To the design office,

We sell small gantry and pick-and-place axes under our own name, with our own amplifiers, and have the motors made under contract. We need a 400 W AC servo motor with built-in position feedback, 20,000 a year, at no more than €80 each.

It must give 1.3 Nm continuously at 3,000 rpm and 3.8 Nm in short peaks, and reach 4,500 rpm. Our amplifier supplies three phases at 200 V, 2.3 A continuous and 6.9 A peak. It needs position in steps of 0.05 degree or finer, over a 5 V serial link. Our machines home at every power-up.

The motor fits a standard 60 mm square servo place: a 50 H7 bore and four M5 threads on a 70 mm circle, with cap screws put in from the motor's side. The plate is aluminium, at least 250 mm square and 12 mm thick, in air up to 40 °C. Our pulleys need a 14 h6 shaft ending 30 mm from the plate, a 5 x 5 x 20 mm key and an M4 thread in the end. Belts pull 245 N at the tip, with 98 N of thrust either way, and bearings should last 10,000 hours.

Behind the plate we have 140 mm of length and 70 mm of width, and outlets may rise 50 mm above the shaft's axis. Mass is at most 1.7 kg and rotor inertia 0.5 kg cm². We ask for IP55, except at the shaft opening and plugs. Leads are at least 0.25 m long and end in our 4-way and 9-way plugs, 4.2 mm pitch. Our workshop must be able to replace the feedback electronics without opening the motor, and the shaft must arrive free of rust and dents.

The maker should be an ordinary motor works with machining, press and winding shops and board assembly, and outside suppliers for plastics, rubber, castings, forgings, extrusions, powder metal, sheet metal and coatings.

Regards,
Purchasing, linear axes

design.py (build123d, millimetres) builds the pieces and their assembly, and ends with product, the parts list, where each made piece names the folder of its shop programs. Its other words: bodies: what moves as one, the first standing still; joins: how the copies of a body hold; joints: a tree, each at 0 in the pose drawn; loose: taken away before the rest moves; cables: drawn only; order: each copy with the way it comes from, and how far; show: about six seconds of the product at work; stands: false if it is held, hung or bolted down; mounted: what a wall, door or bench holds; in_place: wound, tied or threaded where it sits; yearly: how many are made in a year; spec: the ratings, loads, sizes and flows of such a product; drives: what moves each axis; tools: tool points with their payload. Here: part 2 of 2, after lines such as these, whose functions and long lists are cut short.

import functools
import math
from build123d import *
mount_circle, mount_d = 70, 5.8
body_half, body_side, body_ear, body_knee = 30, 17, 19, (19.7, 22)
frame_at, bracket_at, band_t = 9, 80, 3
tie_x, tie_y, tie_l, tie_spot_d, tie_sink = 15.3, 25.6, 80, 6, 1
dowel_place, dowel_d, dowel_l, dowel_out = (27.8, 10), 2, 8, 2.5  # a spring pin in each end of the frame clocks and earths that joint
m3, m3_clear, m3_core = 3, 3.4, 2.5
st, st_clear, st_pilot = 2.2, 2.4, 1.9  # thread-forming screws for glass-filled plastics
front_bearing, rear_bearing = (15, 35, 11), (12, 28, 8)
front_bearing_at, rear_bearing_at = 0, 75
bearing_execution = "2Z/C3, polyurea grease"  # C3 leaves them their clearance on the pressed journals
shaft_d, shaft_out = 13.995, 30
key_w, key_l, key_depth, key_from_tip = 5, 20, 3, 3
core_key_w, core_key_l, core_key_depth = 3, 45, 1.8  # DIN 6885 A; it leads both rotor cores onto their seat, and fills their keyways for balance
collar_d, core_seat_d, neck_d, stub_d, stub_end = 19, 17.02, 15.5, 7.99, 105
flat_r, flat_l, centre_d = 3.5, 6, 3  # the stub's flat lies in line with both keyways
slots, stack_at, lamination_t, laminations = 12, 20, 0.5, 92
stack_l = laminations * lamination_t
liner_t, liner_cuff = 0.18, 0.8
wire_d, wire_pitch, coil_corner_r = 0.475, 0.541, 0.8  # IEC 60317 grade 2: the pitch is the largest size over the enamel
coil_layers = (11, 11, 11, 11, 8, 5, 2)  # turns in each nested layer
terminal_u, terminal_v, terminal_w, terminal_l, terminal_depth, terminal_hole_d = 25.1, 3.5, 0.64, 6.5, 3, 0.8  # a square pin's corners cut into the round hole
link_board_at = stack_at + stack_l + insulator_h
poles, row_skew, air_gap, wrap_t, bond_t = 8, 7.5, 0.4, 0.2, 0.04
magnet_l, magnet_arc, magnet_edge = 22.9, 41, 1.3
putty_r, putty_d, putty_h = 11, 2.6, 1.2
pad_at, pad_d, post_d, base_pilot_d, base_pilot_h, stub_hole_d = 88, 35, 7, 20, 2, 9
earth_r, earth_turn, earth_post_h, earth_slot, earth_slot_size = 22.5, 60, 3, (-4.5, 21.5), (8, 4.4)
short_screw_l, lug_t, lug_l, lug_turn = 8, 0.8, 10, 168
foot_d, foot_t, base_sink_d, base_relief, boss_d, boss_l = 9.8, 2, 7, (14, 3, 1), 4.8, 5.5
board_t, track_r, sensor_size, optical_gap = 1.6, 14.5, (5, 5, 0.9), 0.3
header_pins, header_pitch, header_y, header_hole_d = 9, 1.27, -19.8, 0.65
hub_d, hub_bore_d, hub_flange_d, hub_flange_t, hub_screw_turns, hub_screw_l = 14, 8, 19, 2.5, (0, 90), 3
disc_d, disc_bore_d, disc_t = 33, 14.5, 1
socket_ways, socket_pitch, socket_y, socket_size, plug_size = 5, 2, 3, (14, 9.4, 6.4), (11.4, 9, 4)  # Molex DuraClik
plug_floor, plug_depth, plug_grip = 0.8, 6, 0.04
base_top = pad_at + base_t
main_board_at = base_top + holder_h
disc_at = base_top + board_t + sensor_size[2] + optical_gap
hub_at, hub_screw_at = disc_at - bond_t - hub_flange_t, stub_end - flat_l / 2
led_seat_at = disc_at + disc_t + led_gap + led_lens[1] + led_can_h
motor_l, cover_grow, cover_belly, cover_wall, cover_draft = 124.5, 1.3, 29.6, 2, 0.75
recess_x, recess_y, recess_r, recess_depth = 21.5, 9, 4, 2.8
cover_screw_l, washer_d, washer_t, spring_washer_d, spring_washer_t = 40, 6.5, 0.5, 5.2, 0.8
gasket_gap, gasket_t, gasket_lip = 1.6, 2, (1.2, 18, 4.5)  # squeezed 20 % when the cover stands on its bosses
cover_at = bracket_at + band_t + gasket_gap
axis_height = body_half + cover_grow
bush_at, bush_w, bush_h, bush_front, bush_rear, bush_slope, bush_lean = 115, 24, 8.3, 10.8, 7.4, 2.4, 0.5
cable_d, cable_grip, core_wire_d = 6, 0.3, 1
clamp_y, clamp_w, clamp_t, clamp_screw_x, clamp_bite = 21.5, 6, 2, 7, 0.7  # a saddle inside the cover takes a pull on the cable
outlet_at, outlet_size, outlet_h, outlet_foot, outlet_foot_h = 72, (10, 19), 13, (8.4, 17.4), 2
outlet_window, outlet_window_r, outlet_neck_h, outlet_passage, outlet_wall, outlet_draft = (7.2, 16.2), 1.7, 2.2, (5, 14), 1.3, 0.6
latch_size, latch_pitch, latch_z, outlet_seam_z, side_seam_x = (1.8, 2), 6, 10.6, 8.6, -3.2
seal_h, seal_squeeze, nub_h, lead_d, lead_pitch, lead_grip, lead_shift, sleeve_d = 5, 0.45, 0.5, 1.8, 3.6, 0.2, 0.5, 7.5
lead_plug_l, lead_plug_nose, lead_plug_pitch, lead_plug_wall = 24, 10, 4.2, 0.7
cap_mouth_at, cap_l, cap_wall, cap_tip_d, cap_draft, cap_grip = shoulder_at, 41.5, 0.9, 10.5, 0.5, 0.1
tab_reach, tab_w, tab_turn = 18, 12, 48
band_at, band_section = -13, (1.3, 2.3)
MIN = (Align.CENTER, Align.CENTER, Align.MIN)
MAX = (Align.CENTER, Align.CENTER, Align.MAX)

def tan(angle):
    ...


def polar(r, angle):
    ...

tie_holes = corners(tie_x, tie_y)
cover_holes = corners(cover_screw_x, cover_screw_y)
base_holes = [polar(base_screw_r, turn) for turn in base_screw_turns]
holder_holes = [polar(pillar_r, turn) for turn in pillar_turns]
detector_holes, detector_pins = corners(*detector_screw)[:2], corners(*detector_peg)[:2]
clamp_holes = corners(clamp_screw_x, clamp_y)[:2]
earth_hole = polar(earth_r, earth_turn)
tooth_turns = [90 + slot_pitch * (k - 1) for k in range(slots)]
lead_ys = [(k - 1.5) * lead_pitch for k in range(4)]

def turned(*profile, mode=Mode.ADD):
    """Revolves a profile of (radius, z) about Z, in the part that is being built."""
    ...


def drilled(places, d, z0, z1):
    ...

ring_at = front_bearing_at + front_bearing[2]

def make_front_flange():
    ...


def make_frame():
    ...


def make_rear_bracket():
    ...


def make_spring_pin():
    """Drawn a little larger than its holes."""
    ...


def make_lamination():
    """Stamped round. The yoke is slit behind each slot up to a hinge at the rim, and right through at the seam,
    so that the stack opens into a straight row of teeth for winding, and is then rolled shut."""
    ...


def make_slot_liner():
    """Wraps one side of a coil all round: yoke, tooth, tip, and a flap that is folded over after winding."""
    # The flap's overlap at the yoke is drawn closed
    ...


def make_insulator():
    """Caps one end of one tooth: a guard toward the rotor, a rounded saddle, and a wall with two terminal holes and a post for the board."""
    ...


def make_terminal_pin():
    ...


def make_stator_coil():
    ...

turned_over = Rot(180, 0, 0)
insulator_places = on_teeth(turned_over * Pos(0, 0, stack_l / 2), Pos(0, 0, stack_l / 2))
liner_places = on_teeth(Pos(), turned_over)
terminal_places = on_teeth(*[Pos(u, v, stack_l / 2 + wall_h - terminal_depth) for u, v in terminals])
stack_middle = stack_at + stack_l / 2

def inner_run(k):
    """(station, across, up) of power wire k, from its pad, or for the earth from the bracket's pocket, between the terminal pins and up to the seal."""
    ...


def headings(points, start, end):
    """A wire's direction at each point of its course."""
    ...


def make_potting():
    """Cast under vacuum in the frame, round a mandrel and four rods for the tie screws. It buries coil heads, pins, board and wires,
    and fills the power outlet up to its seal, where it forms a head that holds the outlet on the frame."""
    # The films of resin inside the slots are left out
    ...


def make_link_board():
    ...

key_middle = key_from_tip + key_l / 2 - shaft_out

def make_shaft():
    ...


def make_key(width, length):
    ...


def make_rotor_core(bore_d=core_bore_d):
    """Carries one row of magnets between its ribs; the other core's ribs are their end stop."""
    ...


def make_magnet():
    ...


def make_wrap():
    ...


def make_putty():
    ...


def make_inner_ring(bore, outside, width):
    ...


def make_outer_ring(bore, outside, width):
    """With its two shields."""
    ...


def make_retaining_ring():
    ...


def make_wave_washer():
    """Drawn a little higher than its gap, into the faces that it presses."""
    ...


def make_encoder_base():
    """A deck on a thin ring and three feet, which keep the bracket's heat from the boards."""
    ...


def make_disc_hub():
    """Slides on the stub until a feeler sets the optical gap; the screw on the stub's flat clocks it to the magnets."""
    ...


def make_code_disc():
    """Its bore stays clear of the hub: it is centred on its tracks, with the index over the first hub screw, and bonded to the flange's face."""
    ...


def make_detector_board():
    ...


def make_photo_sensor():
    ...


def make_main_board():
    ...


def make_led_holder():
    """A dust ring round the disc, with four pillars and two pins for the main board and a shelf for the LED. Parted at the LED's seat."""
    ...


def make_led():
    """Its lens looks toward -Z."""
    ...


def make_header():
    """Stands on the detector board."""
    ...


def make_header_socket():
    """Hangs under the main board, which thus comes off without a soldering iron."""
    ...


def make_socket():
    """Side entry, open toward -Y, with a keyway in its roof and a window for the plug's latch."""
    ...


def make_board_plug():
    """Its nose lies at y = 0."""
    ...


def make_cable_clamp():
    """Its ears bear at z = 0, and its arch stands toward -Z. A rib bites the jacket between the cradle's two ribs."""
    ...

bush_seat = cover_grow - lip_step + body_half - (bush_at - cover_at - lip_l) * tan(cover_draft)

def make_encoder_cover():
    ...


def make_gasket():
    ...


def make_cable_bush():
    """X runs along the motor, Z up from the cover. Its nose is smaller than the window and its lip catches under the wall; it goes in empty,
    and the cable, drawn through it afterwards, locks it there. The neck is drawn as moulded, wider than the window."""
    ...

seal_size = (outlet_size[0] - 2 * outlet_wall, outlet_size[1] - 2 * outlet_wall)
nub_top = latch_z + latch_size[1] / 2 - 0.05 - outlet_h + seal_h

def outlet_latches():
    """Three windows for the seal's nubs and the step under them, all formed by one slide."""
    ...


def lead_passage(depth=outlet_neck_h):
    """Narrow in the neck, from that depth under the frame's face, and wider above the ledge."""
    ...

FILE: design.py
@functools.cache
def make_power_outlet():
    """X runs along the motor, Z up from the frame."""
    with BuildPart() as outlet:
        with BuildSketch(Plane.XY.offset(outlet_foot_h)):
            RectangleRounded(*outlet_size, 0.8)
        extrude(amount=outlet_h - outlet_foot_h, taper=outlet_draft)
        with BuildSketch(Plane.XY.offset(outlet_foot_h)):
            RectangleRounded(*outlet_foot, 0.8)
        extrude(amount=-outlet_foot_h, taper=1)
        with BuildSketch():
            RectangleRounded(outlet_window[0] - 0.2, outlet_window[1] - 0.2, outlet_window_r)
        extrude(amount=-outlet_neck_h)
        with BuildSketch(Plane.XY.offset(outlet_h)):
            RectangleRounded(*seal_size, 0.6)
        extrude(amount=-seal_h, taper=outlet_draft, mode=Mode.SUBTRACT)
        with BuildSketch(Plane.XY.offset(outlet_h)):
            RectangleRounded(*[size + 0.6 for size in seal_size], 0.9)
        extrude(amount=-0.7, taper=30, mode=Mode.SUBTRACT)
        with BuildSketch(Plane.XY.offset(outlet_foot_h)):  # the seams down both sides
            with Locations([(side_seam_x, side * outlet_size[1] / 2) for side in (1, -1)]):
                Rectangle(0.5, 0.5, rotation=45)
        extrude(amount=outlet_h, mode=Mode.SUBTRACT)
        add(lead_passage(), mode=Mode.SUBTRACT)
        add(outlet_latches(), mode=Mode.SUBTRACT)
    return outlet.part


def make_lead_seal():
    """Its nose is narrower than the pocket and rises to a sealing lip, which is drawn as moulded; three ramped nubs catch in the outlet's windows."""
    with BuildPart() as seal:
        for z, grow in ((0, -0.3), (0.9, seal_squeeze), (1.1, seal_squeeze), (1.5, 0), (seal_h - 0.3, 0)):
            with BuildSketch(Plane.XY.offset(z)):
                RectangleRounded(*[size + 2 * grow for size in seal_size], 0.6 + grow)
        loft(ruled=True)
        with BuildSketch(*[Plane.XZ.offset(k * latch_pitch) for k in (-1, 0, 1)]):
            with Locations((-seal_size[0] / 2, nub_top)):
                Polygon((0, 0), (-nub_h, 0), (-nub_h, -0.5), (0, 0.1 - latch_size[1]), align=None)
        extrude(amount=latch_size[0] / 2 - 0.1, both=True)
        drilled([(lead_shift, y) for y in lead_ys], lead_d - lead_grip, 0, seal_h)
    return seal.part


def make_lug():
    """Ring terminal for M3; its barrel lies along +X."""
    with BuildPart() as lug:
        with BuildSketch():
            Circle(2.75)
            Rectangle(lug_l, 2.6, align=(Align.MIN, Align.CENTER))
            Circle(1.6, mode=Mode.SUBTRACT)
        extrude(amount=lug_t)
        with BuildSketch(Plane.YZ.offset(lug_l)):
            with Locations((0, 1.6)):
                Circle(1.55)
        extrude(amount=-4.5)
    return lug.part


def make_lead_plug(ways):
    """A square plug of ways x ways contacts with a latch; the wires enter at x = 0."""
    side = ways * lead_plug_pitch + 2 * lead_plug_wall
    with BuildPart() as plug:
        Box(lead_plug_l - lead_plug_nose, side, side, align=(Align.MIN, Align.CENTER, Align.CENTER))
        with BuildSketch(Plane.YZ.offset(lead_plug_l - lead_plug_nose)):
            with GridLocations(lead_plug_pitch, lead_plug_pitch, ways, ways):
                RectangleRounded(3.6, 3.6, 0.8)
                Circle(1.1, mode=Mode.SUBTRACT)
        extrude(amount=lead_plug_nose)
        with BuildSketch(Plane.XZ):
            Polygon(*[(x, side / 2 + z) for x, z in ((8, 0), (11, 0), (11, 1.4), (19, 1.4), (19, 0.4), (22, 2.6), (3, 2.6), (3, 1.4), (8, 1.4))], align=None)
        extrude(amount=2, both=True)
    return plug.part


# ======================================================================== shipping cap

cap_grip_l = shaft_out + cap_mouth_at
cap_bore_r = shaft_d / 2 - cap_grip + cap_grip_l * tan(cap_draft)
cap_key_reach = shaft_d / 2 + key_w - key_depth + 0.4


def cap_form(wall):
    """The cap's outside, or with wall = 0 its inside; the mouth lies at z = 0 and the nose toward -Z."""
    r = cap_bore_r + wall
    with BuildPart() as form:
        turned((0, 0), (r, 0), (r - cap_grip_l * tan(cap_draft), -cap_grip_l), (r - cap_grip_l * tan(cap_draft) - 0.02, -cap_grip_l - 1),
               (cap_tip_d / 2 - cap_wall + wall, cap_wall - wall - cap_l), (0, cap_wall - wall - cap_l))
        fillet(form.edges().filter_by(GeomType.CIRCLE).sort_by(Axis.Z)[0], 1 + wall)
        with BuildSketch():  # a channel over the key
            Rectangle(cap_key_reach + wall, key_w + 0.8 + 2 * wall, align=(Align.MIN, Align.CENTER))
        extrude(amount=key_from_tip - cap_grip_l - 0.5 - wall, taper=cap_draft)
    return form.part


@functools.cache
def make_shipping_cap():
    with BuildPart() as cap:
        add(cap_form(cap_wall))
        with BuildSketch():
            with PolarLocations(tab_reach / 2 + 1, 1, tab_turn):
                SlotOverall(tab_reach - 2, tab_w)
        extrude(amount=-cap_wall)
        add(cap_form(0), mode=Mode.SUBTRACT)
    return cap.part


def make_rubber_band():
    """Two turns, stretched round the cap and over its key channel."""
    t, w = band_section
    r, reach, half = cap_bore_r + cap_wall - 0.1, cap_key_reach + cap_wall - 0.1, key_w / 2 + 0.3 + cap_wall
    with BuildPart() as band:
        with BuildSketch(mode=Mode.PRIVATE) as inside:
            with BuildLine():
                arc = CenterArc((0, 0), r, 60, 240)
                Polyline(arc @ 1, (reach, -half), (reach, half), arc @ 0)
            make_face()
        with BuildSketch():
            offset(inside.sketch, t)
        extrude(amount=2 * w)
        fillet(band.edges().group_by(Axis.Z)[0] + band.edges().group_by(Axis.Z)[-1], 0.6)
        with BuildSketch(Plane.XY.offset(w - 0.15)):
            offset(inside.sketch, 2 * t)
            add(offset(inside.sketch, t - 0.35, mode=Mode.PRIVATE), mode=Mode.SUBTRACT)
        extrude(amount=0.3, mode=Mode.SUBTRACT)
        extrude(inside.sketch, 2 * w, dir=(0, 0, 1), mode=Mode.SUBTRACT)
    return band.part


# ======================================================================== screws and washers


def make_screw(d, length):
    """Pan head with a cross recess: ISO 7045, or thread-forming with a pointed tip."""
    head_d, head_h, tip_d, tip_l = {st: (4.2, 1.83, 0.4, 1.76), m3: (5.6, 2.4, 2.3, 0.36)}[d]
    with BuildPart() as screw:
        Cylinder(head_d / 2, head_h, align=MIN)
        fillet(screw.edges().sort_by(Axis.Z)[-1], 0.52 * head_h)
        turned((0, 0), (d / 2, 0), (d / 2, tip_l - length), (tip_d / 2, -length), (0, -length))
        with BuildSketch(Plane.XY.offset(head_h)):
            Rectangle(d, d / 4)
            Rectangle(d / 4, d)
        extrude(amount=-0.55 * head_h, mode=Mode.SUBTRACT)
    return screw.part


def make_set_screw():
    with BuildPart() as screw:
        Cylinder(m3 / 2, hub_screw_l, align=MAX)
        chamfer(screw.edges().sort_by(Axis.Z)[0], 0.36)
        with BuildSketch():
            RegularPolygon(0.75, 6, major_radius=False)
        extrude(amount=-1.2, mode=Mode.SUBTRACT)
    return screw.part


def make_washer_screw(length):
    """Its plain and spring washers are captive; it bears at z = 0."""
    with BuildPart() as screw:
        with Locations((0, 0, washer_t + spring_washer_t)):
            add(make_screw(m3, length))
        Cylinder(washer_d / 2, washer_t, align=MIN)
        with Locations((0, 0, washer_t)):
            Cylinder(spring_washer_d / 2, spring_washer_t, align=MIN)
    return screw.part


# ======================================================================== assembly

shaft_axis = Location(Plane((0, 0, axis_height), x_dir=(0, 1, 0), z_dir=(1, 0, 0)))


def at(station, place=(0, 0), turn=0):
    """A place along the shaft, which runs along +x of the product."""
    return shaft_axis * Pos(*place, station) * Rot(0, 0, turn)


def point(x, y, z):
    """z is counted from the shaft's axis."""
    return [x, y, axis_height + z]


recess_at = motor_l - recess_depth
outlet_place = Pos(*point(outlet_at, 0, body_half))
bush_place = Pos(*point(bush_at, 0, bush_seat)) * Rot(0, cover_draft, 0)
lug_place = at(bracket_at + band_t + earth_post_h, earth_hole, lug_turn)
plug_nose_y = socket_y - socket_size[1] / 2 + plug_depth
magnet_turns = [[k * 360 / poles + side * row_skew / 2 for k in range(poles)] for side in (-1, 1)]
power_plug_at, encoder_plug_at = (72, 50, lead_plug_pitch + lead_plug_wall), (56, 70, 1.5 * lead_plug_pitch + lead_plug_wall)

if __name__ == "__main__":
    lamination, insulator, liner, coil, magnet, putty = make_lamination(), make_insulator(), make_slot_liner(), make_stator_coil(), make_magnet(), make_putty()
    tie_screw, cover_screw, short_screw = make_screw(m3, tie_l), make_washer_screw(cover_screw_l), make_washer_screw(short_screw_l)
    long_tapping, short_tapping, set_screw, spring_pin, core = make_screw(st, 19), make_screw(st, 6.5), make_set_screw(), make_spring_pin(), make_rotor_core()
    assembly = Compound(children=[
        at(0) * make_front_flange(),  # Front flange-1
        at(frame_at) * make_frame(),  # Frame-1
        at(bracket_at) * make_rear_bracket(),  # Rear bracket-1
        *[at(bracket_at + band_t - tie_sink, hole) * tie_screw for hole in tie_holes],  # Tie screw
        *[at(station, dowel_place) * spring_pin for station in (frame_at - dowel_out, bracket_at + dowel_out - dowel_l)],  # Spring pin
        *[at(stack_at + k * lamination_t) * lamination for k in range(laminations)],  # Lamination
        *[at(stack_middle) * place * insulator for place in insulator_places],  # End insulator
        *[at(stack_middle) * place * make_terminal_pin() for place in terminal_places],  # Terminal pin
        *[at(stack_middle) * place * liner for place in liner_places],  # Slot liner
        *[at(stack_middle, turn=turn) * coil for turn in tooth_turns],  # Stator coil
        at(0) * make_potting(),  # Potting-1
        at(link_board_at) * make_link_board(),  # Connection board-1
        lug_place * make_lug(),  # Earth lug-1
        lug_place * Pos(0, 0, lug_t) * short_screw,  # Earth screw-1
        at(0) * make_shaft(),  # Shaft-1
        at(key_middle, (shaft_d / 2 - key_depth, 0)) * make_key(key_w, key_l),  # Key-1
        at(stack_middle, (core_seat_d / 2 - core_key_depth, 0)) * make_key(core_key_w, core_key_l),  # Core key-1
        at(stack_at) * core,  # Rotor core-1
        at(stack_at + stack_l) * turned_over * core,  # Rotor core-2
        *[at(station, turn=turn) * magnet for station, turns in zip((stack_middle - magnet_l, stack_middle), magnet_turns) for turn in turns],  # Rotor magnet
        at(stack_at) * make_wrap(),  # Magnet wrap-1
        at(stack_at, (0, putty_r)) * turned_over * putty,  # Balance putty-1
        at(stack_at + stack_l, (-putty_r, 0)) * putty,  # Balance putty-2
        at(front_bearing_at) * make_inner_ring(*front_bearing),  # Front bearing inner ring-1
        at(front_bearing_at) * make_outer_ring(*front_bearing),  # Front bearing outer ring-1
        at(ring_at) * make_retaining_ring(),  # Retaining ring-1
        at(rear_bearing_at) * make_inner_ring(*rear_bearing),  # Rear bearing inner ring-1
        at(rear_bearing_at) * make_outer_ring(*rear_bearing),  # Rear bearing outer ring-1
        at(rear_bearing_at + rear_bearing[2]) * make_wave_washer(),  # Wave washer-1
        at(pad_at) * make_encoder_base(),  # Encoder base-1
        *[at(pad_at + foot_t, hole) * short_screw for hole in base_holes],  # Base screw
        at(base_top) * make_detector_board(),  # Detector board-1
        *[at(base_top + board_t, hole) * short_tapping for hole in detector_holes],  # Detector screw
        at(base_top + board_t, (0, -track_r)) * make_photo_sensor(),  # Photo sensor-1
        at(base_top + board_t, (0, header_y)) * make_header(),  # Pin header-1
        at(hub_at) * make_disc_hub(),  # Disc hub-1
        at(disc_at) * make_code_disc(),  # Code disc-1
        *[at(hub_screw_at, polar(r + hub_screw_l, turn), turn) * Rot(0, 90, 0) * set_screw for r, turn in zip((flat_r, stub_d / 2), hub_screw_turns)],  # Hub screw
        at(base_top) * make_led_holder(),  # LED holder-1
        at(led_seat_at, (0, -track_r)) * make_led(),  # LED-1
        at(main_board_at) * make_main_board(),  # Main board-1
        at(main_board_at, (0, header_y)) * make_header_socket(),  # Header socket-1
        *[at(main_board_at + board_t, hole) * long_tapping for hole in holder_holes],  # Board screw
        at(main_board_at + board_t, (0, socket_y)) * make_socket(),  # Board socket-1
        at(main_board_at + board_t + plug_floor, (0, plug_nose_y)) * make_board_plug(),  # Board plug-1
        at(cover_at - (gasket_gap + gasket_t) / 2) * make_gasket(),  # Cover gasket-1
        at(cover_at) * make_encoder_cover(),  # Encoder cover-1
        *[at(recess_at, hole) * cover_screw for hole in cover_holes],  # Cover screw
        bush_place * make_cable_bush(),  # Cable bush-1
        at(bush_at, (0, clamp_y)) * make_cable_clamp(),  # Cable clamp-1
        *[at(bush_at - clamp_t, hole) * turned_over * short_tapping for hole in clamp_holes],  # Clamp screw
        outlet_place * make_power_outlet(),  # Power outlet-1
        outlet_place * Pos(0, 0, outlet_h - seal_h) * make_lead_seal(),  # Lead seal-1
        Pos(*power_plug_at) * make_lead_plug(2),  # Power plug-1
        Pos(*encoder_plug_at) * make_lead_plug(3),  # Encoder plug-1
        at(cap_mouth_at) * make_shipping_cap(),  # Shipping cap-1
        at(band_at) * make_rubber_band(),  # Rubber band-1
    ])


def copies(name, count):
    return [f"{name}-{k + 1}" for k in range(count)]


def made(folder, material, finish, **more):
    return {"folder": folder, "material": material, "finish": finish, **more}


def bought(name, material, finish, grams, **more):
    return {"bought": name, "material": material, "finish": finish, "grams": grams, **more}


def m3_thread(z0, z1):
    return [{"male": True, "d": m3, "pitch": 0.5, "from": [0, 0, z0], "to": [0, 0, z1]}]


def put(*names, way=1, travel=20):
    """A step along the shaft: way 1 comes from the rear, -1 from the front."""
    return {"put": list(names), "from": [way, 0, 0], "travel": travel}


def inward(name, turn, travel):
    return {"put": [name], "from": [0, *polar(1, turn)], "travel": travel}


def way(*points, start, end):
    """A cable's course on the fixed link, leaving and arriving in the given directions."""
    return [["stator", point(*p), list(d)] for p, d in zip(points, headings(points, start, end))]


stack, coils, liners, magnets = copies("Lamination", laminations), copies("Stator coil", slots), copies("Slot liner", 2 * slots), copies("Rotor magnet", 2 * poles)
insulators, terminal_pins, cores = copies("End insulator", 2 * slots), copies("Terminal pin", 2 * slots), copies("Rotor core", 2)
rotor = ["Shaft-1", "Key-1", "Core key-1", *cores, *magnets, "Magnet wrap-1", *copies("Balance putty", 2), "Front bearing inner ring-1",
         "Rear bearing inner ring-1", "Disc hub-1", "Code disc-1", *copies("Hub screw", 2)]

jacket_end = clamp_y - clamp_w / 2 - 2
core_colours = ("grey", "yellow", "blue", "black", "red")  # shield, data pair, 0 V, 5 V
core_contacts = ((-1, -1), (-1, 1), (0, 1), (1, 0), (1, -1))

encoder_run = [(bush_at, 0, jacket_end), (bush_at, 0, clamp_y + clamp_w / 2), (bush_at, 0, bush_seat), (bush_at, 0, 37), (113.8, 0, 43), (108.5, 0, 50.5), (98, 0, 57.5), (79, 0, 64), (63, 1, 68), (43, 2, 70), (21, 3, 69), (5, 6, 66),
               (-8, 16, 59), (-19, 27, 51), (-28, 39, 41), (-33, 53, 26), (-34, 62, 11), (-31, 68, -3), (-20, 71, -14), (-1, 71, -22), (23, 70, -27), (40, 70, encoder_plug_at[2] - axis_height)]
sleeve_run = [(50, 11, 68), (30, 11.5, 75), (9, 12, 76), (-8, 12, 72), (-26, 13, 63), (-39, 17, 48), (-45, 22, 32), (-46, 28, 16), (-40, 35, -1),
              (-29, 42, -14), (-14, 48, -21.5), (10, 50, -26), (45, 50, power_plug_at[2] - axis_height)]
socket_x, plug_tail = main_board_at + board_t + plug_floor + plug_size[2] / 2, plug_nose_y - plug_size[1]
lug_mouth = (lug_place * Pos(lug_l, 0, 1.6)).position - Vector(0, 0, axis_height)

# The earth wire stands straight out of the resin while the bracket goes on over its lug, and is then laid over to its screw
earth_run = [tuple(lug_mouth), (bracket_at + band_t + 2.8, -2.6, earth_slot[1]), (bracket_at + band_t / 2, -5.7, earth_slot[1]), *inner_run(0)]

# The encoder's cores lie in a loop 70 long, so that they are plugged in with the cover held off, and no pull reaches the plug
core_loop = [(117, 6, 9.5), (118, 15, 4), (118, 18.5, -5), (117, 15, -14.5), (115, 7, -18), (112.5, 0.5, -12)]


def encoder_core(k, colour):
    side = k - (socket_ways - 1) / 2
    line = [(bush_at, 0, jacket_end), *core_loop, (socket_x, 0, plug_tail)]
    across = [Vector(0, a[2] - b[2], b[1] - a[1]).normalized() for a, b in zip(line, line[2:])]
    points = [(bush_at, side * core_wire_d, jacket_end), *[tuple(Vector(p) + n * side * (core_wire_d + 0.1)) for p, n in zip(core_loop, across)],
              (socket_x, -side * socket_pitch, plug_tail)]
    return {"d": core_wire_d, "finish": f"{colour} plastic", "through": way(*points, start=(0, 0, -1), end=(0, 0, 1))}


def power_wire(k, colour, inner_points):
    """From its pad or lug, up through the outlet and along the sleeve to its contact."""
    y, (side, high) = lead_ys[k], ((-1, 1), (-1, -1), (1, -1), (1, 1))[k]
    plug = (power_plug_at[0], power_plug_at[1] + side * lead_plug_pitch / 2, power_plug_at[2] - axis_height + high * lead_plug_pitch / 2)
    points = [*inner_points, (outlet_at + lead_shift, y, body_half + outlet_h - 1), (outlet_at - 0.3, 0.3 + y, body_half + outlet_h + 2.5),
              (68.5, 1.5 + 0.8 * y, 49.5 + high / 2), (60.5 + high / 2, 5.5 + 0.55 * y, 57.5 + high), *[tuple(Vector(p) + lay(j, side, high)) for j, p in enumerate(sleeve_run)], plug]
    return {"d": lead_d, "finish": f"{colour} plastic", "through": way(*points, start=Vector(points[1]) - Vector(points[0]), end=(1, 0, 0))}


def lay(j, side, high):
    """Where a wire lies in the sleeve's section at its point j."""
    along = (Vector(sleeve_run[min(j + 1, len(sleeve_run) - 1)]) - Vector(sleeve_run[max(j - 1, 0)])).normalized()
    up = along.cross(Vector(0, -1, 0)).normalized()
    return (up.cross(along) * -side + up * high) * (lead_d / 2 + 0.1)


product = {
    "name": "400 W AC servo motor, 60 mm flange",
    "yearly": 20000,
    "pieces": {
        "Front flange": made("front_flange", "aluminium A380", "aluminium"),
        "Frame": made("frame", "aluminium 6063-T6", "#1c1c1c paint", inside="aluminium"),
        "Rear bracket": made("rear_bracket", "aluminium A380", "#141414 paint"),
        "Lamination": made("lamination", "electrical steel M400-50A", "steel"),
        "End insulator": made("end_insulator", "PBT-GF30 V0", "#e6dfc8 plastic"),
        "Connection board": made("connection_board", "FR4", "green plastic"),
        "Shaft": made("shaft", "steel C45", "steel"),
        "Rotor core": made("rotor_core", "sintered steel", "steel"),
        "Encoder base": made("encoder_base", "PPS-GF40", "#3a3630 plastic"),
        "Disc hub": made("disc_hub", "free-cutting steel 11SMnPb30", "blackened steel"),
        "Detector board": made("detector_board", "FR4", "green plastic"),
        "Main board": made("main_board", "FR4", "green plastic"),
        "LED holder": made("led_holder", "PBT-GF30", "black plastic"),
        "Encoder cover": made("encoder_cover", "PBT-GF30 V0", "#161618 plastic"),
        "Cover gasket": made("cover_gasket", "rubber FKM", "black rubber"),
        "Cable bush": made("cable_bush", "rubber FKM", "black rubber"),
        "Cable clamp": made("cable_clamp", "PBT-GF30 V0", "#161618 plastic"),
        "Power outlet": made("power_outlet", "PBT-GF30 V0", "#1a1a1a plastic"),
        "Lead seal": made("lead_seal", "rubber FKM", "black rubber"),
        "Shipping cap": made("shipping_cap", "LDPE", "clear", flexible=True),
        "Stator coil": bought(f"enamelled copper winding wire {wire_d} mm, grade 2, class 180, {sum(coil_layers)} turns wound on a stator tooth, 200 V 2.3 A", "copper", "copper", 11),
        "Terminal pin": bought(f"square bobbin terminal pin {terminal_w} x {terminal_l}, tinned", "brass", "tin", 0.02),
        "Slot liner": bought(f"creased slot insulation, aramid paper {liner_t} mm", "paper", "#efe9d8 plastic", 0.15, flexible=True),
        "Potting": bought("heat-conducting epoxy potting resin, class F", "epoxy", "#3a3028 plastic", 24),
        "Rotor magnet": bought("NdFeB arc magnet N48SH 22.9 x 9.7 x 3.4, nickel plated, unmagnetised", "NdFeB", "nickel", 4.6),
        "Magnet wrap": bought("glass-fibre banding tape with epoxy, 0.2 mm", "glass fibre", "#c9b46e plastic", 1.7),
        "Balance putty": bought("two-part epoxy balancing putty", "epoxy", "blue plastic", 0.02),
        "Front bearing inner ring": {"bought": "BEARING 6202", "execution": bearing_execution},
        "Front bearing outer ring": {"bought": "BEARING 6202", "execution": bearing_execution},
        "Rear bearing inner ring": {"bought": "BEARING 6001", "execution": bearing_execution},
        "Rear bearing outer ring": {"bought": "BEARING 6001", "execution": bearing_execution},
        "Retaining ring": bought("bevelled internal retaining ring for a 35 bore, 1.5 thick, 15 deg", "spring steel", "blackened steel", 3.5, flexible=True),
        "Wave washer": bought("wave spring washer for a 28 mm bearing, overlap type, 0.5 thick, free height 2.6, 130 N at 1.5", "spring steel", "blackened steel", 1, flexible=True),
        "Key": bought("parallel key DIN 6885 A 5 x 5 x 20", "steel C45", "steel", 3.7),
        "Core key": bought(f"parallel key DIN 6885 A {core_key_w} x {core_key_w} x {core_key_l}", "steel C45", "steel", 3.1),
        "Spring pin": bought(f"slotted spring pin ISO 8752 {dowel_d} x {dowel_l}", "stainless spring steel 301", "steel", 0.12),
        "Code disc": bought(f"glass code disc {disc_d} x {disc_bore_d} x {disc_t}, 2500 lines with index and commutation tracks", "glass", "clear", 1.7),
        # Rays within 0.8 deg blur a line by 0.016 over the gap and the sensor's lid, under half of its pitch of 0.036
        "LED": bought("collimated encoder LED, TO-46 can with lens, 850 nm point source, beam 4 mm within 0.8 deg, 50 mA, 125 C", "steel", "nickel", 0.3),
        "Photo sensor": bought("iC-PT3325 phased photodiode array, optoQFN 5 x 5, 120 C", "epoxy", "black plastic", 0.06),
        "Pin header": bought("board stacking pin header 1 x 9, 1.27 pitch", "brass", "gold", 0.3),
        "Header socket": bought("socket strip 1 x 9, 1.27 pitch, 4.4 high", "brass", "black plastic", 0.2),
        "Board socket": bought("Molex DuraClik 502352 socket, 5-way, 125 C", "PA6", "white plastic", 0.7),
        "Board plug": bought("Molex DuraClik plug, 5-way, keyed and latched, 125 C", "PA6", "white plastic", 0.4),
        "Power plug": bought("4-way plug, 4.2 pitch, 600 V 9 A, keyed and latched", "PA6", "#eee6d0 plastic", 3),
        "Encoder plug": bought("9-way plug, 4.2 pitch, keyed and latched", "PA6", "#eee6d0 plastic", 5),
        "Earth lug": bought("crimp ring terminal M3, 0.75 mm2, for the earth wire", "copper", "tin", 0.5),
        "Rubber band": bought("rubber band, two turns", "rubber NR", "#c8922c rubber", 0.3),
        "Tie screw": bought(f"pan head through screw M3 x {tie_l}, 8.8, serrated under its head, tip with a locking and sealing patch", "steel", "zinc steel", 4.7, threads=m3_thread(12 - tie_l, -tie_l)),
        "Cover screw": bought(f"pan head screw M3 x {cover_screw_l} with captive plain and spring washers", "steel", "zinc steel", 2.7,
                              threads=m3_thread(-20, washer_t + spring_washer_t - cover_screw_l)),
        **{name: bought(f"pan head {kind} M3 x {short_screw_l} with captive plain and spring washers", "steel", "zinc steel", 0.9,
                        threads=m3_thread(0, washer_t + spring_washer_t - short_screw_l)) for name, kind in (("Earth screw", "earth screw"), ("Base screw", "screw"))},
        "Hub screw": {"bought": f"ISO4026 M3x{hub_screw_l}"},  # with medium thread locker
        "Board screw": {"bought": "TAPPING 2.2x19"},
        "Detector screw": {"bought": "TAPPING 2.2x6.5"},
        "Clamp screw": {"bought": "TAPPING 2.2x6.5"},
    },
    "bodies": {"stator": ["Frame-1"], "rotor": rotor, "cap": ["Shipping cap-1", "Rubber band-1"]},
    "joins": [
        *[[sheet, "Frame-1", "press"] for sheet in stack],  # shrunk in, with the frame at 180 C
        *[[a, b, "glue"] for a, b in zip(stack, stack[1:])],  # bonding varnish; the laser weld along the seam is left out
        *[[pin, insulators[slots + k % slots], "press"] for k, pin in enumerate(terminal_pins)],
        *[[pin, other, "solder"] for k, pin in enumerate(terminal_pins) for other in (coils[k % slots], "Connection board-1")],
        *[["Potting-1", other, "glue"] for other in (*coils, *insulators, "Frame-1", "Power outlet-1", "Lead seal-1")],
        ["Power outlet-1", "Frame-1", "glue"],  # sealed round its foot before the resin is cast
        ["Front flange-1", "Frame-1", "glue"], ["Rear bracket-1", "Frame-1", "glue"],
        *[[pin, other, "press"] for pin, end in zip(copies("Spring pin", 2), ("Front flange-1", "Rear bracket-1")) for other in ("Frame-1", end)],
        *[[name, "Shaft-1", "press"] for name in (*cores, "Key-1", "Core key-1")],
        *[[magnet, cores[k // poles], "glue"] for k, magnet in enumerate(magnets)],
        *[["Magnet wrap-1", magnet, "glue"] for magnet in magnets],
        *[[blob, core, "glue"] for blob, core in zip(copies("Balance putty", 2), cores)],
        ["Front bearing inner ring-1", "Shaft-1", "press"], ["Rear bearing inner ring-1", "Shaft-1", "press"],
        ["Retaining ring-1", "Front flange-1", "snap"], ["Code disc-1", "Disc hub-1", "glue"],
        ["Wave washer-1", "Rear bracket-1", "press"],  # it only clings in the pocket by its own spring
        ["Photo sensor-1", "Detector board-1", "solder"], ["Pin header-1", "Detector board-1", "solder"], ["Header socket-1", "Main board-1", "solder"],
        ["LED-1", "Main board-1", "solder"], ["Board socket-1", "Main board-1", "solder"],
        ["Pin header-1", "Header socket-1", "press"],  # plugged, and held by their spring contacts
        ["Board plug-1", "Board socket-1", "snap"], ["Cable bush-1", "Encoder cover-1", "snap"], ["Lead seal-1", "Power outlet-1", "snap"],
        ["Rubber band-1", "Shipping cap-1", "press"],  # it holds by its own stretch
    ],
    "joints": [
        {"name": "shaft", "type": "hinge", "on": "stator", "moves": "rotor", "at": point(0, 0, 0), "axis": [1, 0, 0]},
        {"name": "shipping cap", "type": "slide", "on": "rotor", "moves": "cap", "at": point(cap_mouth_at, 0, 0), "axis": [-1, 0, 0], "range": [0, 45], "loose": True},
    ],
    # 236 turns and 2.6 ohms a phase. With the magnets at 100 C: 1.3 Nm at 2.3 A and 3.8 Nm at 6.9 A; cold, 170 V between lines at 4500 rpm.
    # The rating needs an aluminium plate of 250 x 250 x 12 on the flange: 72 W of loss then bring the bracket to 93 C if the plate is black, or about 109 C if it is bare, in air of 40 C.
    "drives": [{"joint": "shaft", "by": ["Stator coil-1", "Rotor magnet-1"], "rated": 1.3, "peak": 3.8, "speed": 4500 * 6, "brake": False}],
    "tools": [{"on": "Shaft-1", "at": point(-shaft_out, 0, 0), "payload_kg": 25}],
    # Phases, 200 V PWM from the amplifier, 2.3 A rated and 6.9 A peak: power plug, red U, white V, black W (0.75 mm2), connection board, coils in star.
    # Earth: power plug, green wire, lug and screw on the rear bracket; past the liquid gasket by the spring pins and the serrated tie screws to frame and flange, and by the shrink fit to the stack.
    # 5 V 0.1 A from the amplifier: encoder plug, encoder cable, main board (3.3 V regulator, counter, RS-485 driver), socket and pin header, detector board, which regulates the LED.
    # Position goes back on the cable's data pair. Breaker, current limit, overload trip, stop circuit and dynamic brake are in the amplifier's cabinet.
    "cables": [
        power_wire(0, "green", earth_run),
        *[power_wire(k, colour, inner_run(k)) for k, colour in enumerate(("red", "black", "white"), 1)],
        {"d": sleeve_d, "finish": "black plastic", "through": way(*sleeve_run, start=(-1, 0.15, 0.6), end=(1, 0, 0))},
        {"d": cable_d, "finish": "black rubber", "through": way(*encoder_run, start=(0, 0, 1), end=(1, 0, 0))},
        *[encoder_core(k, colour) for k, colour in enumerate(core_colours)],
        *[{"d": core_wire_d, "finish": f"{colour} plastic",
           "through": way(tuple(Vector(encoder_run[-1]) + Vector(0, *contact) * core_wire_d),
                          tuple(Vector(encoder_plug_at) + Vector(0, *contact) * lead_plug_pitch - Vector(0, 0, axis_height)), start=(1, 0, 0), end=(1, 0, 0))}
          for contact, colour in zip(core_contacts, core_colours)],
    ],
    "order": [
        put("Frame-1"), put("Spring pin-1", way=-1), put("Spring pin-2"),
        # The stack is opened into a row for the insulators, liners and coils; the flaps are folded over, and it is rolled shut on a mandrel for the board
        {"group": "wound core", "steps": [
            *[put(sheet, travel=3) for sheet in stack],
            put(*insulators[:slots], way=-1), put(*insulators[slots:]), put(*terminal_pins), put(*liners[:slots], travel=60), put(*liners[slots:], travel=60),
            {"put": coils, "in_place": "wound"}, put("Connection board-1")]},
        put("@wound core", travel=80),
        inward("Power outlet-1", 90, 10), inward("Lead seal-1", 90, 10), {"put": ["Potting-1"], "in_place": "poured"},
        {"group": "rotor", "steps": [
            put("Shaft-1"), inward("Core key-1", 0, 10), *[put(core, travel=90) for core in cores],
            *[inward(name, turn, 10) for name, turn in zip(magnets, sum(magnet_turns, []))],  # magnetised from the keyway once they are wrapped
            {"put": ["Magnet wrap-1"], "in_place": "wound"}, put("Balance putty-1", way=-1, travel=5), put("Balance putty-2", travel=5),
            put("Rear bearing inner ring-1", "Rear bearing outer ring-1", travel=35),
            {"group": "front end", "steps": [put("Front flange-1"), put("Front bearing inner ring-1", "Front bearing outer ring-1"), put("Retaining ring-1")]},
            put("@front end", way=-1, travel=50)]},  # pressed on by a sleeve through the shaft hole, which bears on the inner ring
        put("@rotor", way=-1, travel=110),
        {"group": "rear end", "steps": [put("Rear bracket-1"), put("Wave washer-1", way=-1)]},
        put("@rear end", travel=35), put(*copies("Tie screw", 4), travel=85), put("Earth lug-1"), put("Earth screw-1"),
        put("Encoder base-1"), put(*copies("Base screw", 3)),
        {"group": "detector", "steps": [put("Detector board-1"), put("Photo sensor-1"), put("Pin header-1")]},
        put("@detector"), put(*copies("Detector screw", 2)),
        {"group": "disc", "steps": [put("Disc hub-1"), put("Code disc-1")]},
        put("@disc"), *[inward(name, turn, 6) for name, turn in zip(copies("Hub screw", 2), hub_screw_turns)],  # tightened with a feeler of the optical gap under the disc
        put("LED holder-1"),
        {"group": "main", "steps": [put("Main board-1"), put("Board socket-1"), put("Header socket-1", way=-1), put("LED-1", way=-1)]},
        put("@main"), put(*copies("Board screw", 4), travel=25), put("Cover gasket-1", travel=35),
        {"group": "cover", "steps": [put("Encoder cover-1"), inward("Cable bush-1", 90, 15), put("Cable clamp-1", way=-1, travel=35), put(*copies("Clamp screw", 2), way=-1, travel=35)]},
        inward("Board plug-1", 270, 8), put("@cover", travel=45), put(*copies("Cover screw", 4), travel=45),

        # Keys, flat, ears and pins phase the disc to the winding within 2 deg. Direct current from U to V and W then locks the rotor,
        # and the main board stores the rest as the index's offset
        inward("Power plug-1", 90, 20), inward("Encoder plug-1", 90, 20),
        inward("Key-1", 0, 10), put("Shipping cap-1", way=-1, travel=35), {"put": ["Rubber band-1"], "in_place": "wound"},
    ],
    "show": [{"move": {"shipping cap": 45}, "seconds": 1}, {"move": {"shaft": 90}, "seconds": 0.7}, {"move": {"shaft": -180}, "seconds": 0.9},
             {"move": {"shaft": 1080}, "seconds": 2.4, "steady": True}, {"move": {"shaft": 720}, "seconds": 1}],
    "stands": False,
    "mounted": ["Front flange-1"],
    "spec": {
        "grams": 1450, "volts": 200, "watts": 400, "ip": 55,  # IP55 leaves out the shaft opening and the plugs
        "mates": [["Front flange-1", f"PCD {mount_circle}"]],
        "loads": [{"on": "Shaft-1", "newtons": 245, "way": [0, 0, -1], "at": point(-shaft_out, 0, 0)},
                  {"on": "Shaft-1", "newtons": 98, "way": [1, 0, 0], "at": point(-shaft_out, 0, 0)}, {"joint": "shaft", "newton_metres": 3.8}],
    },
}
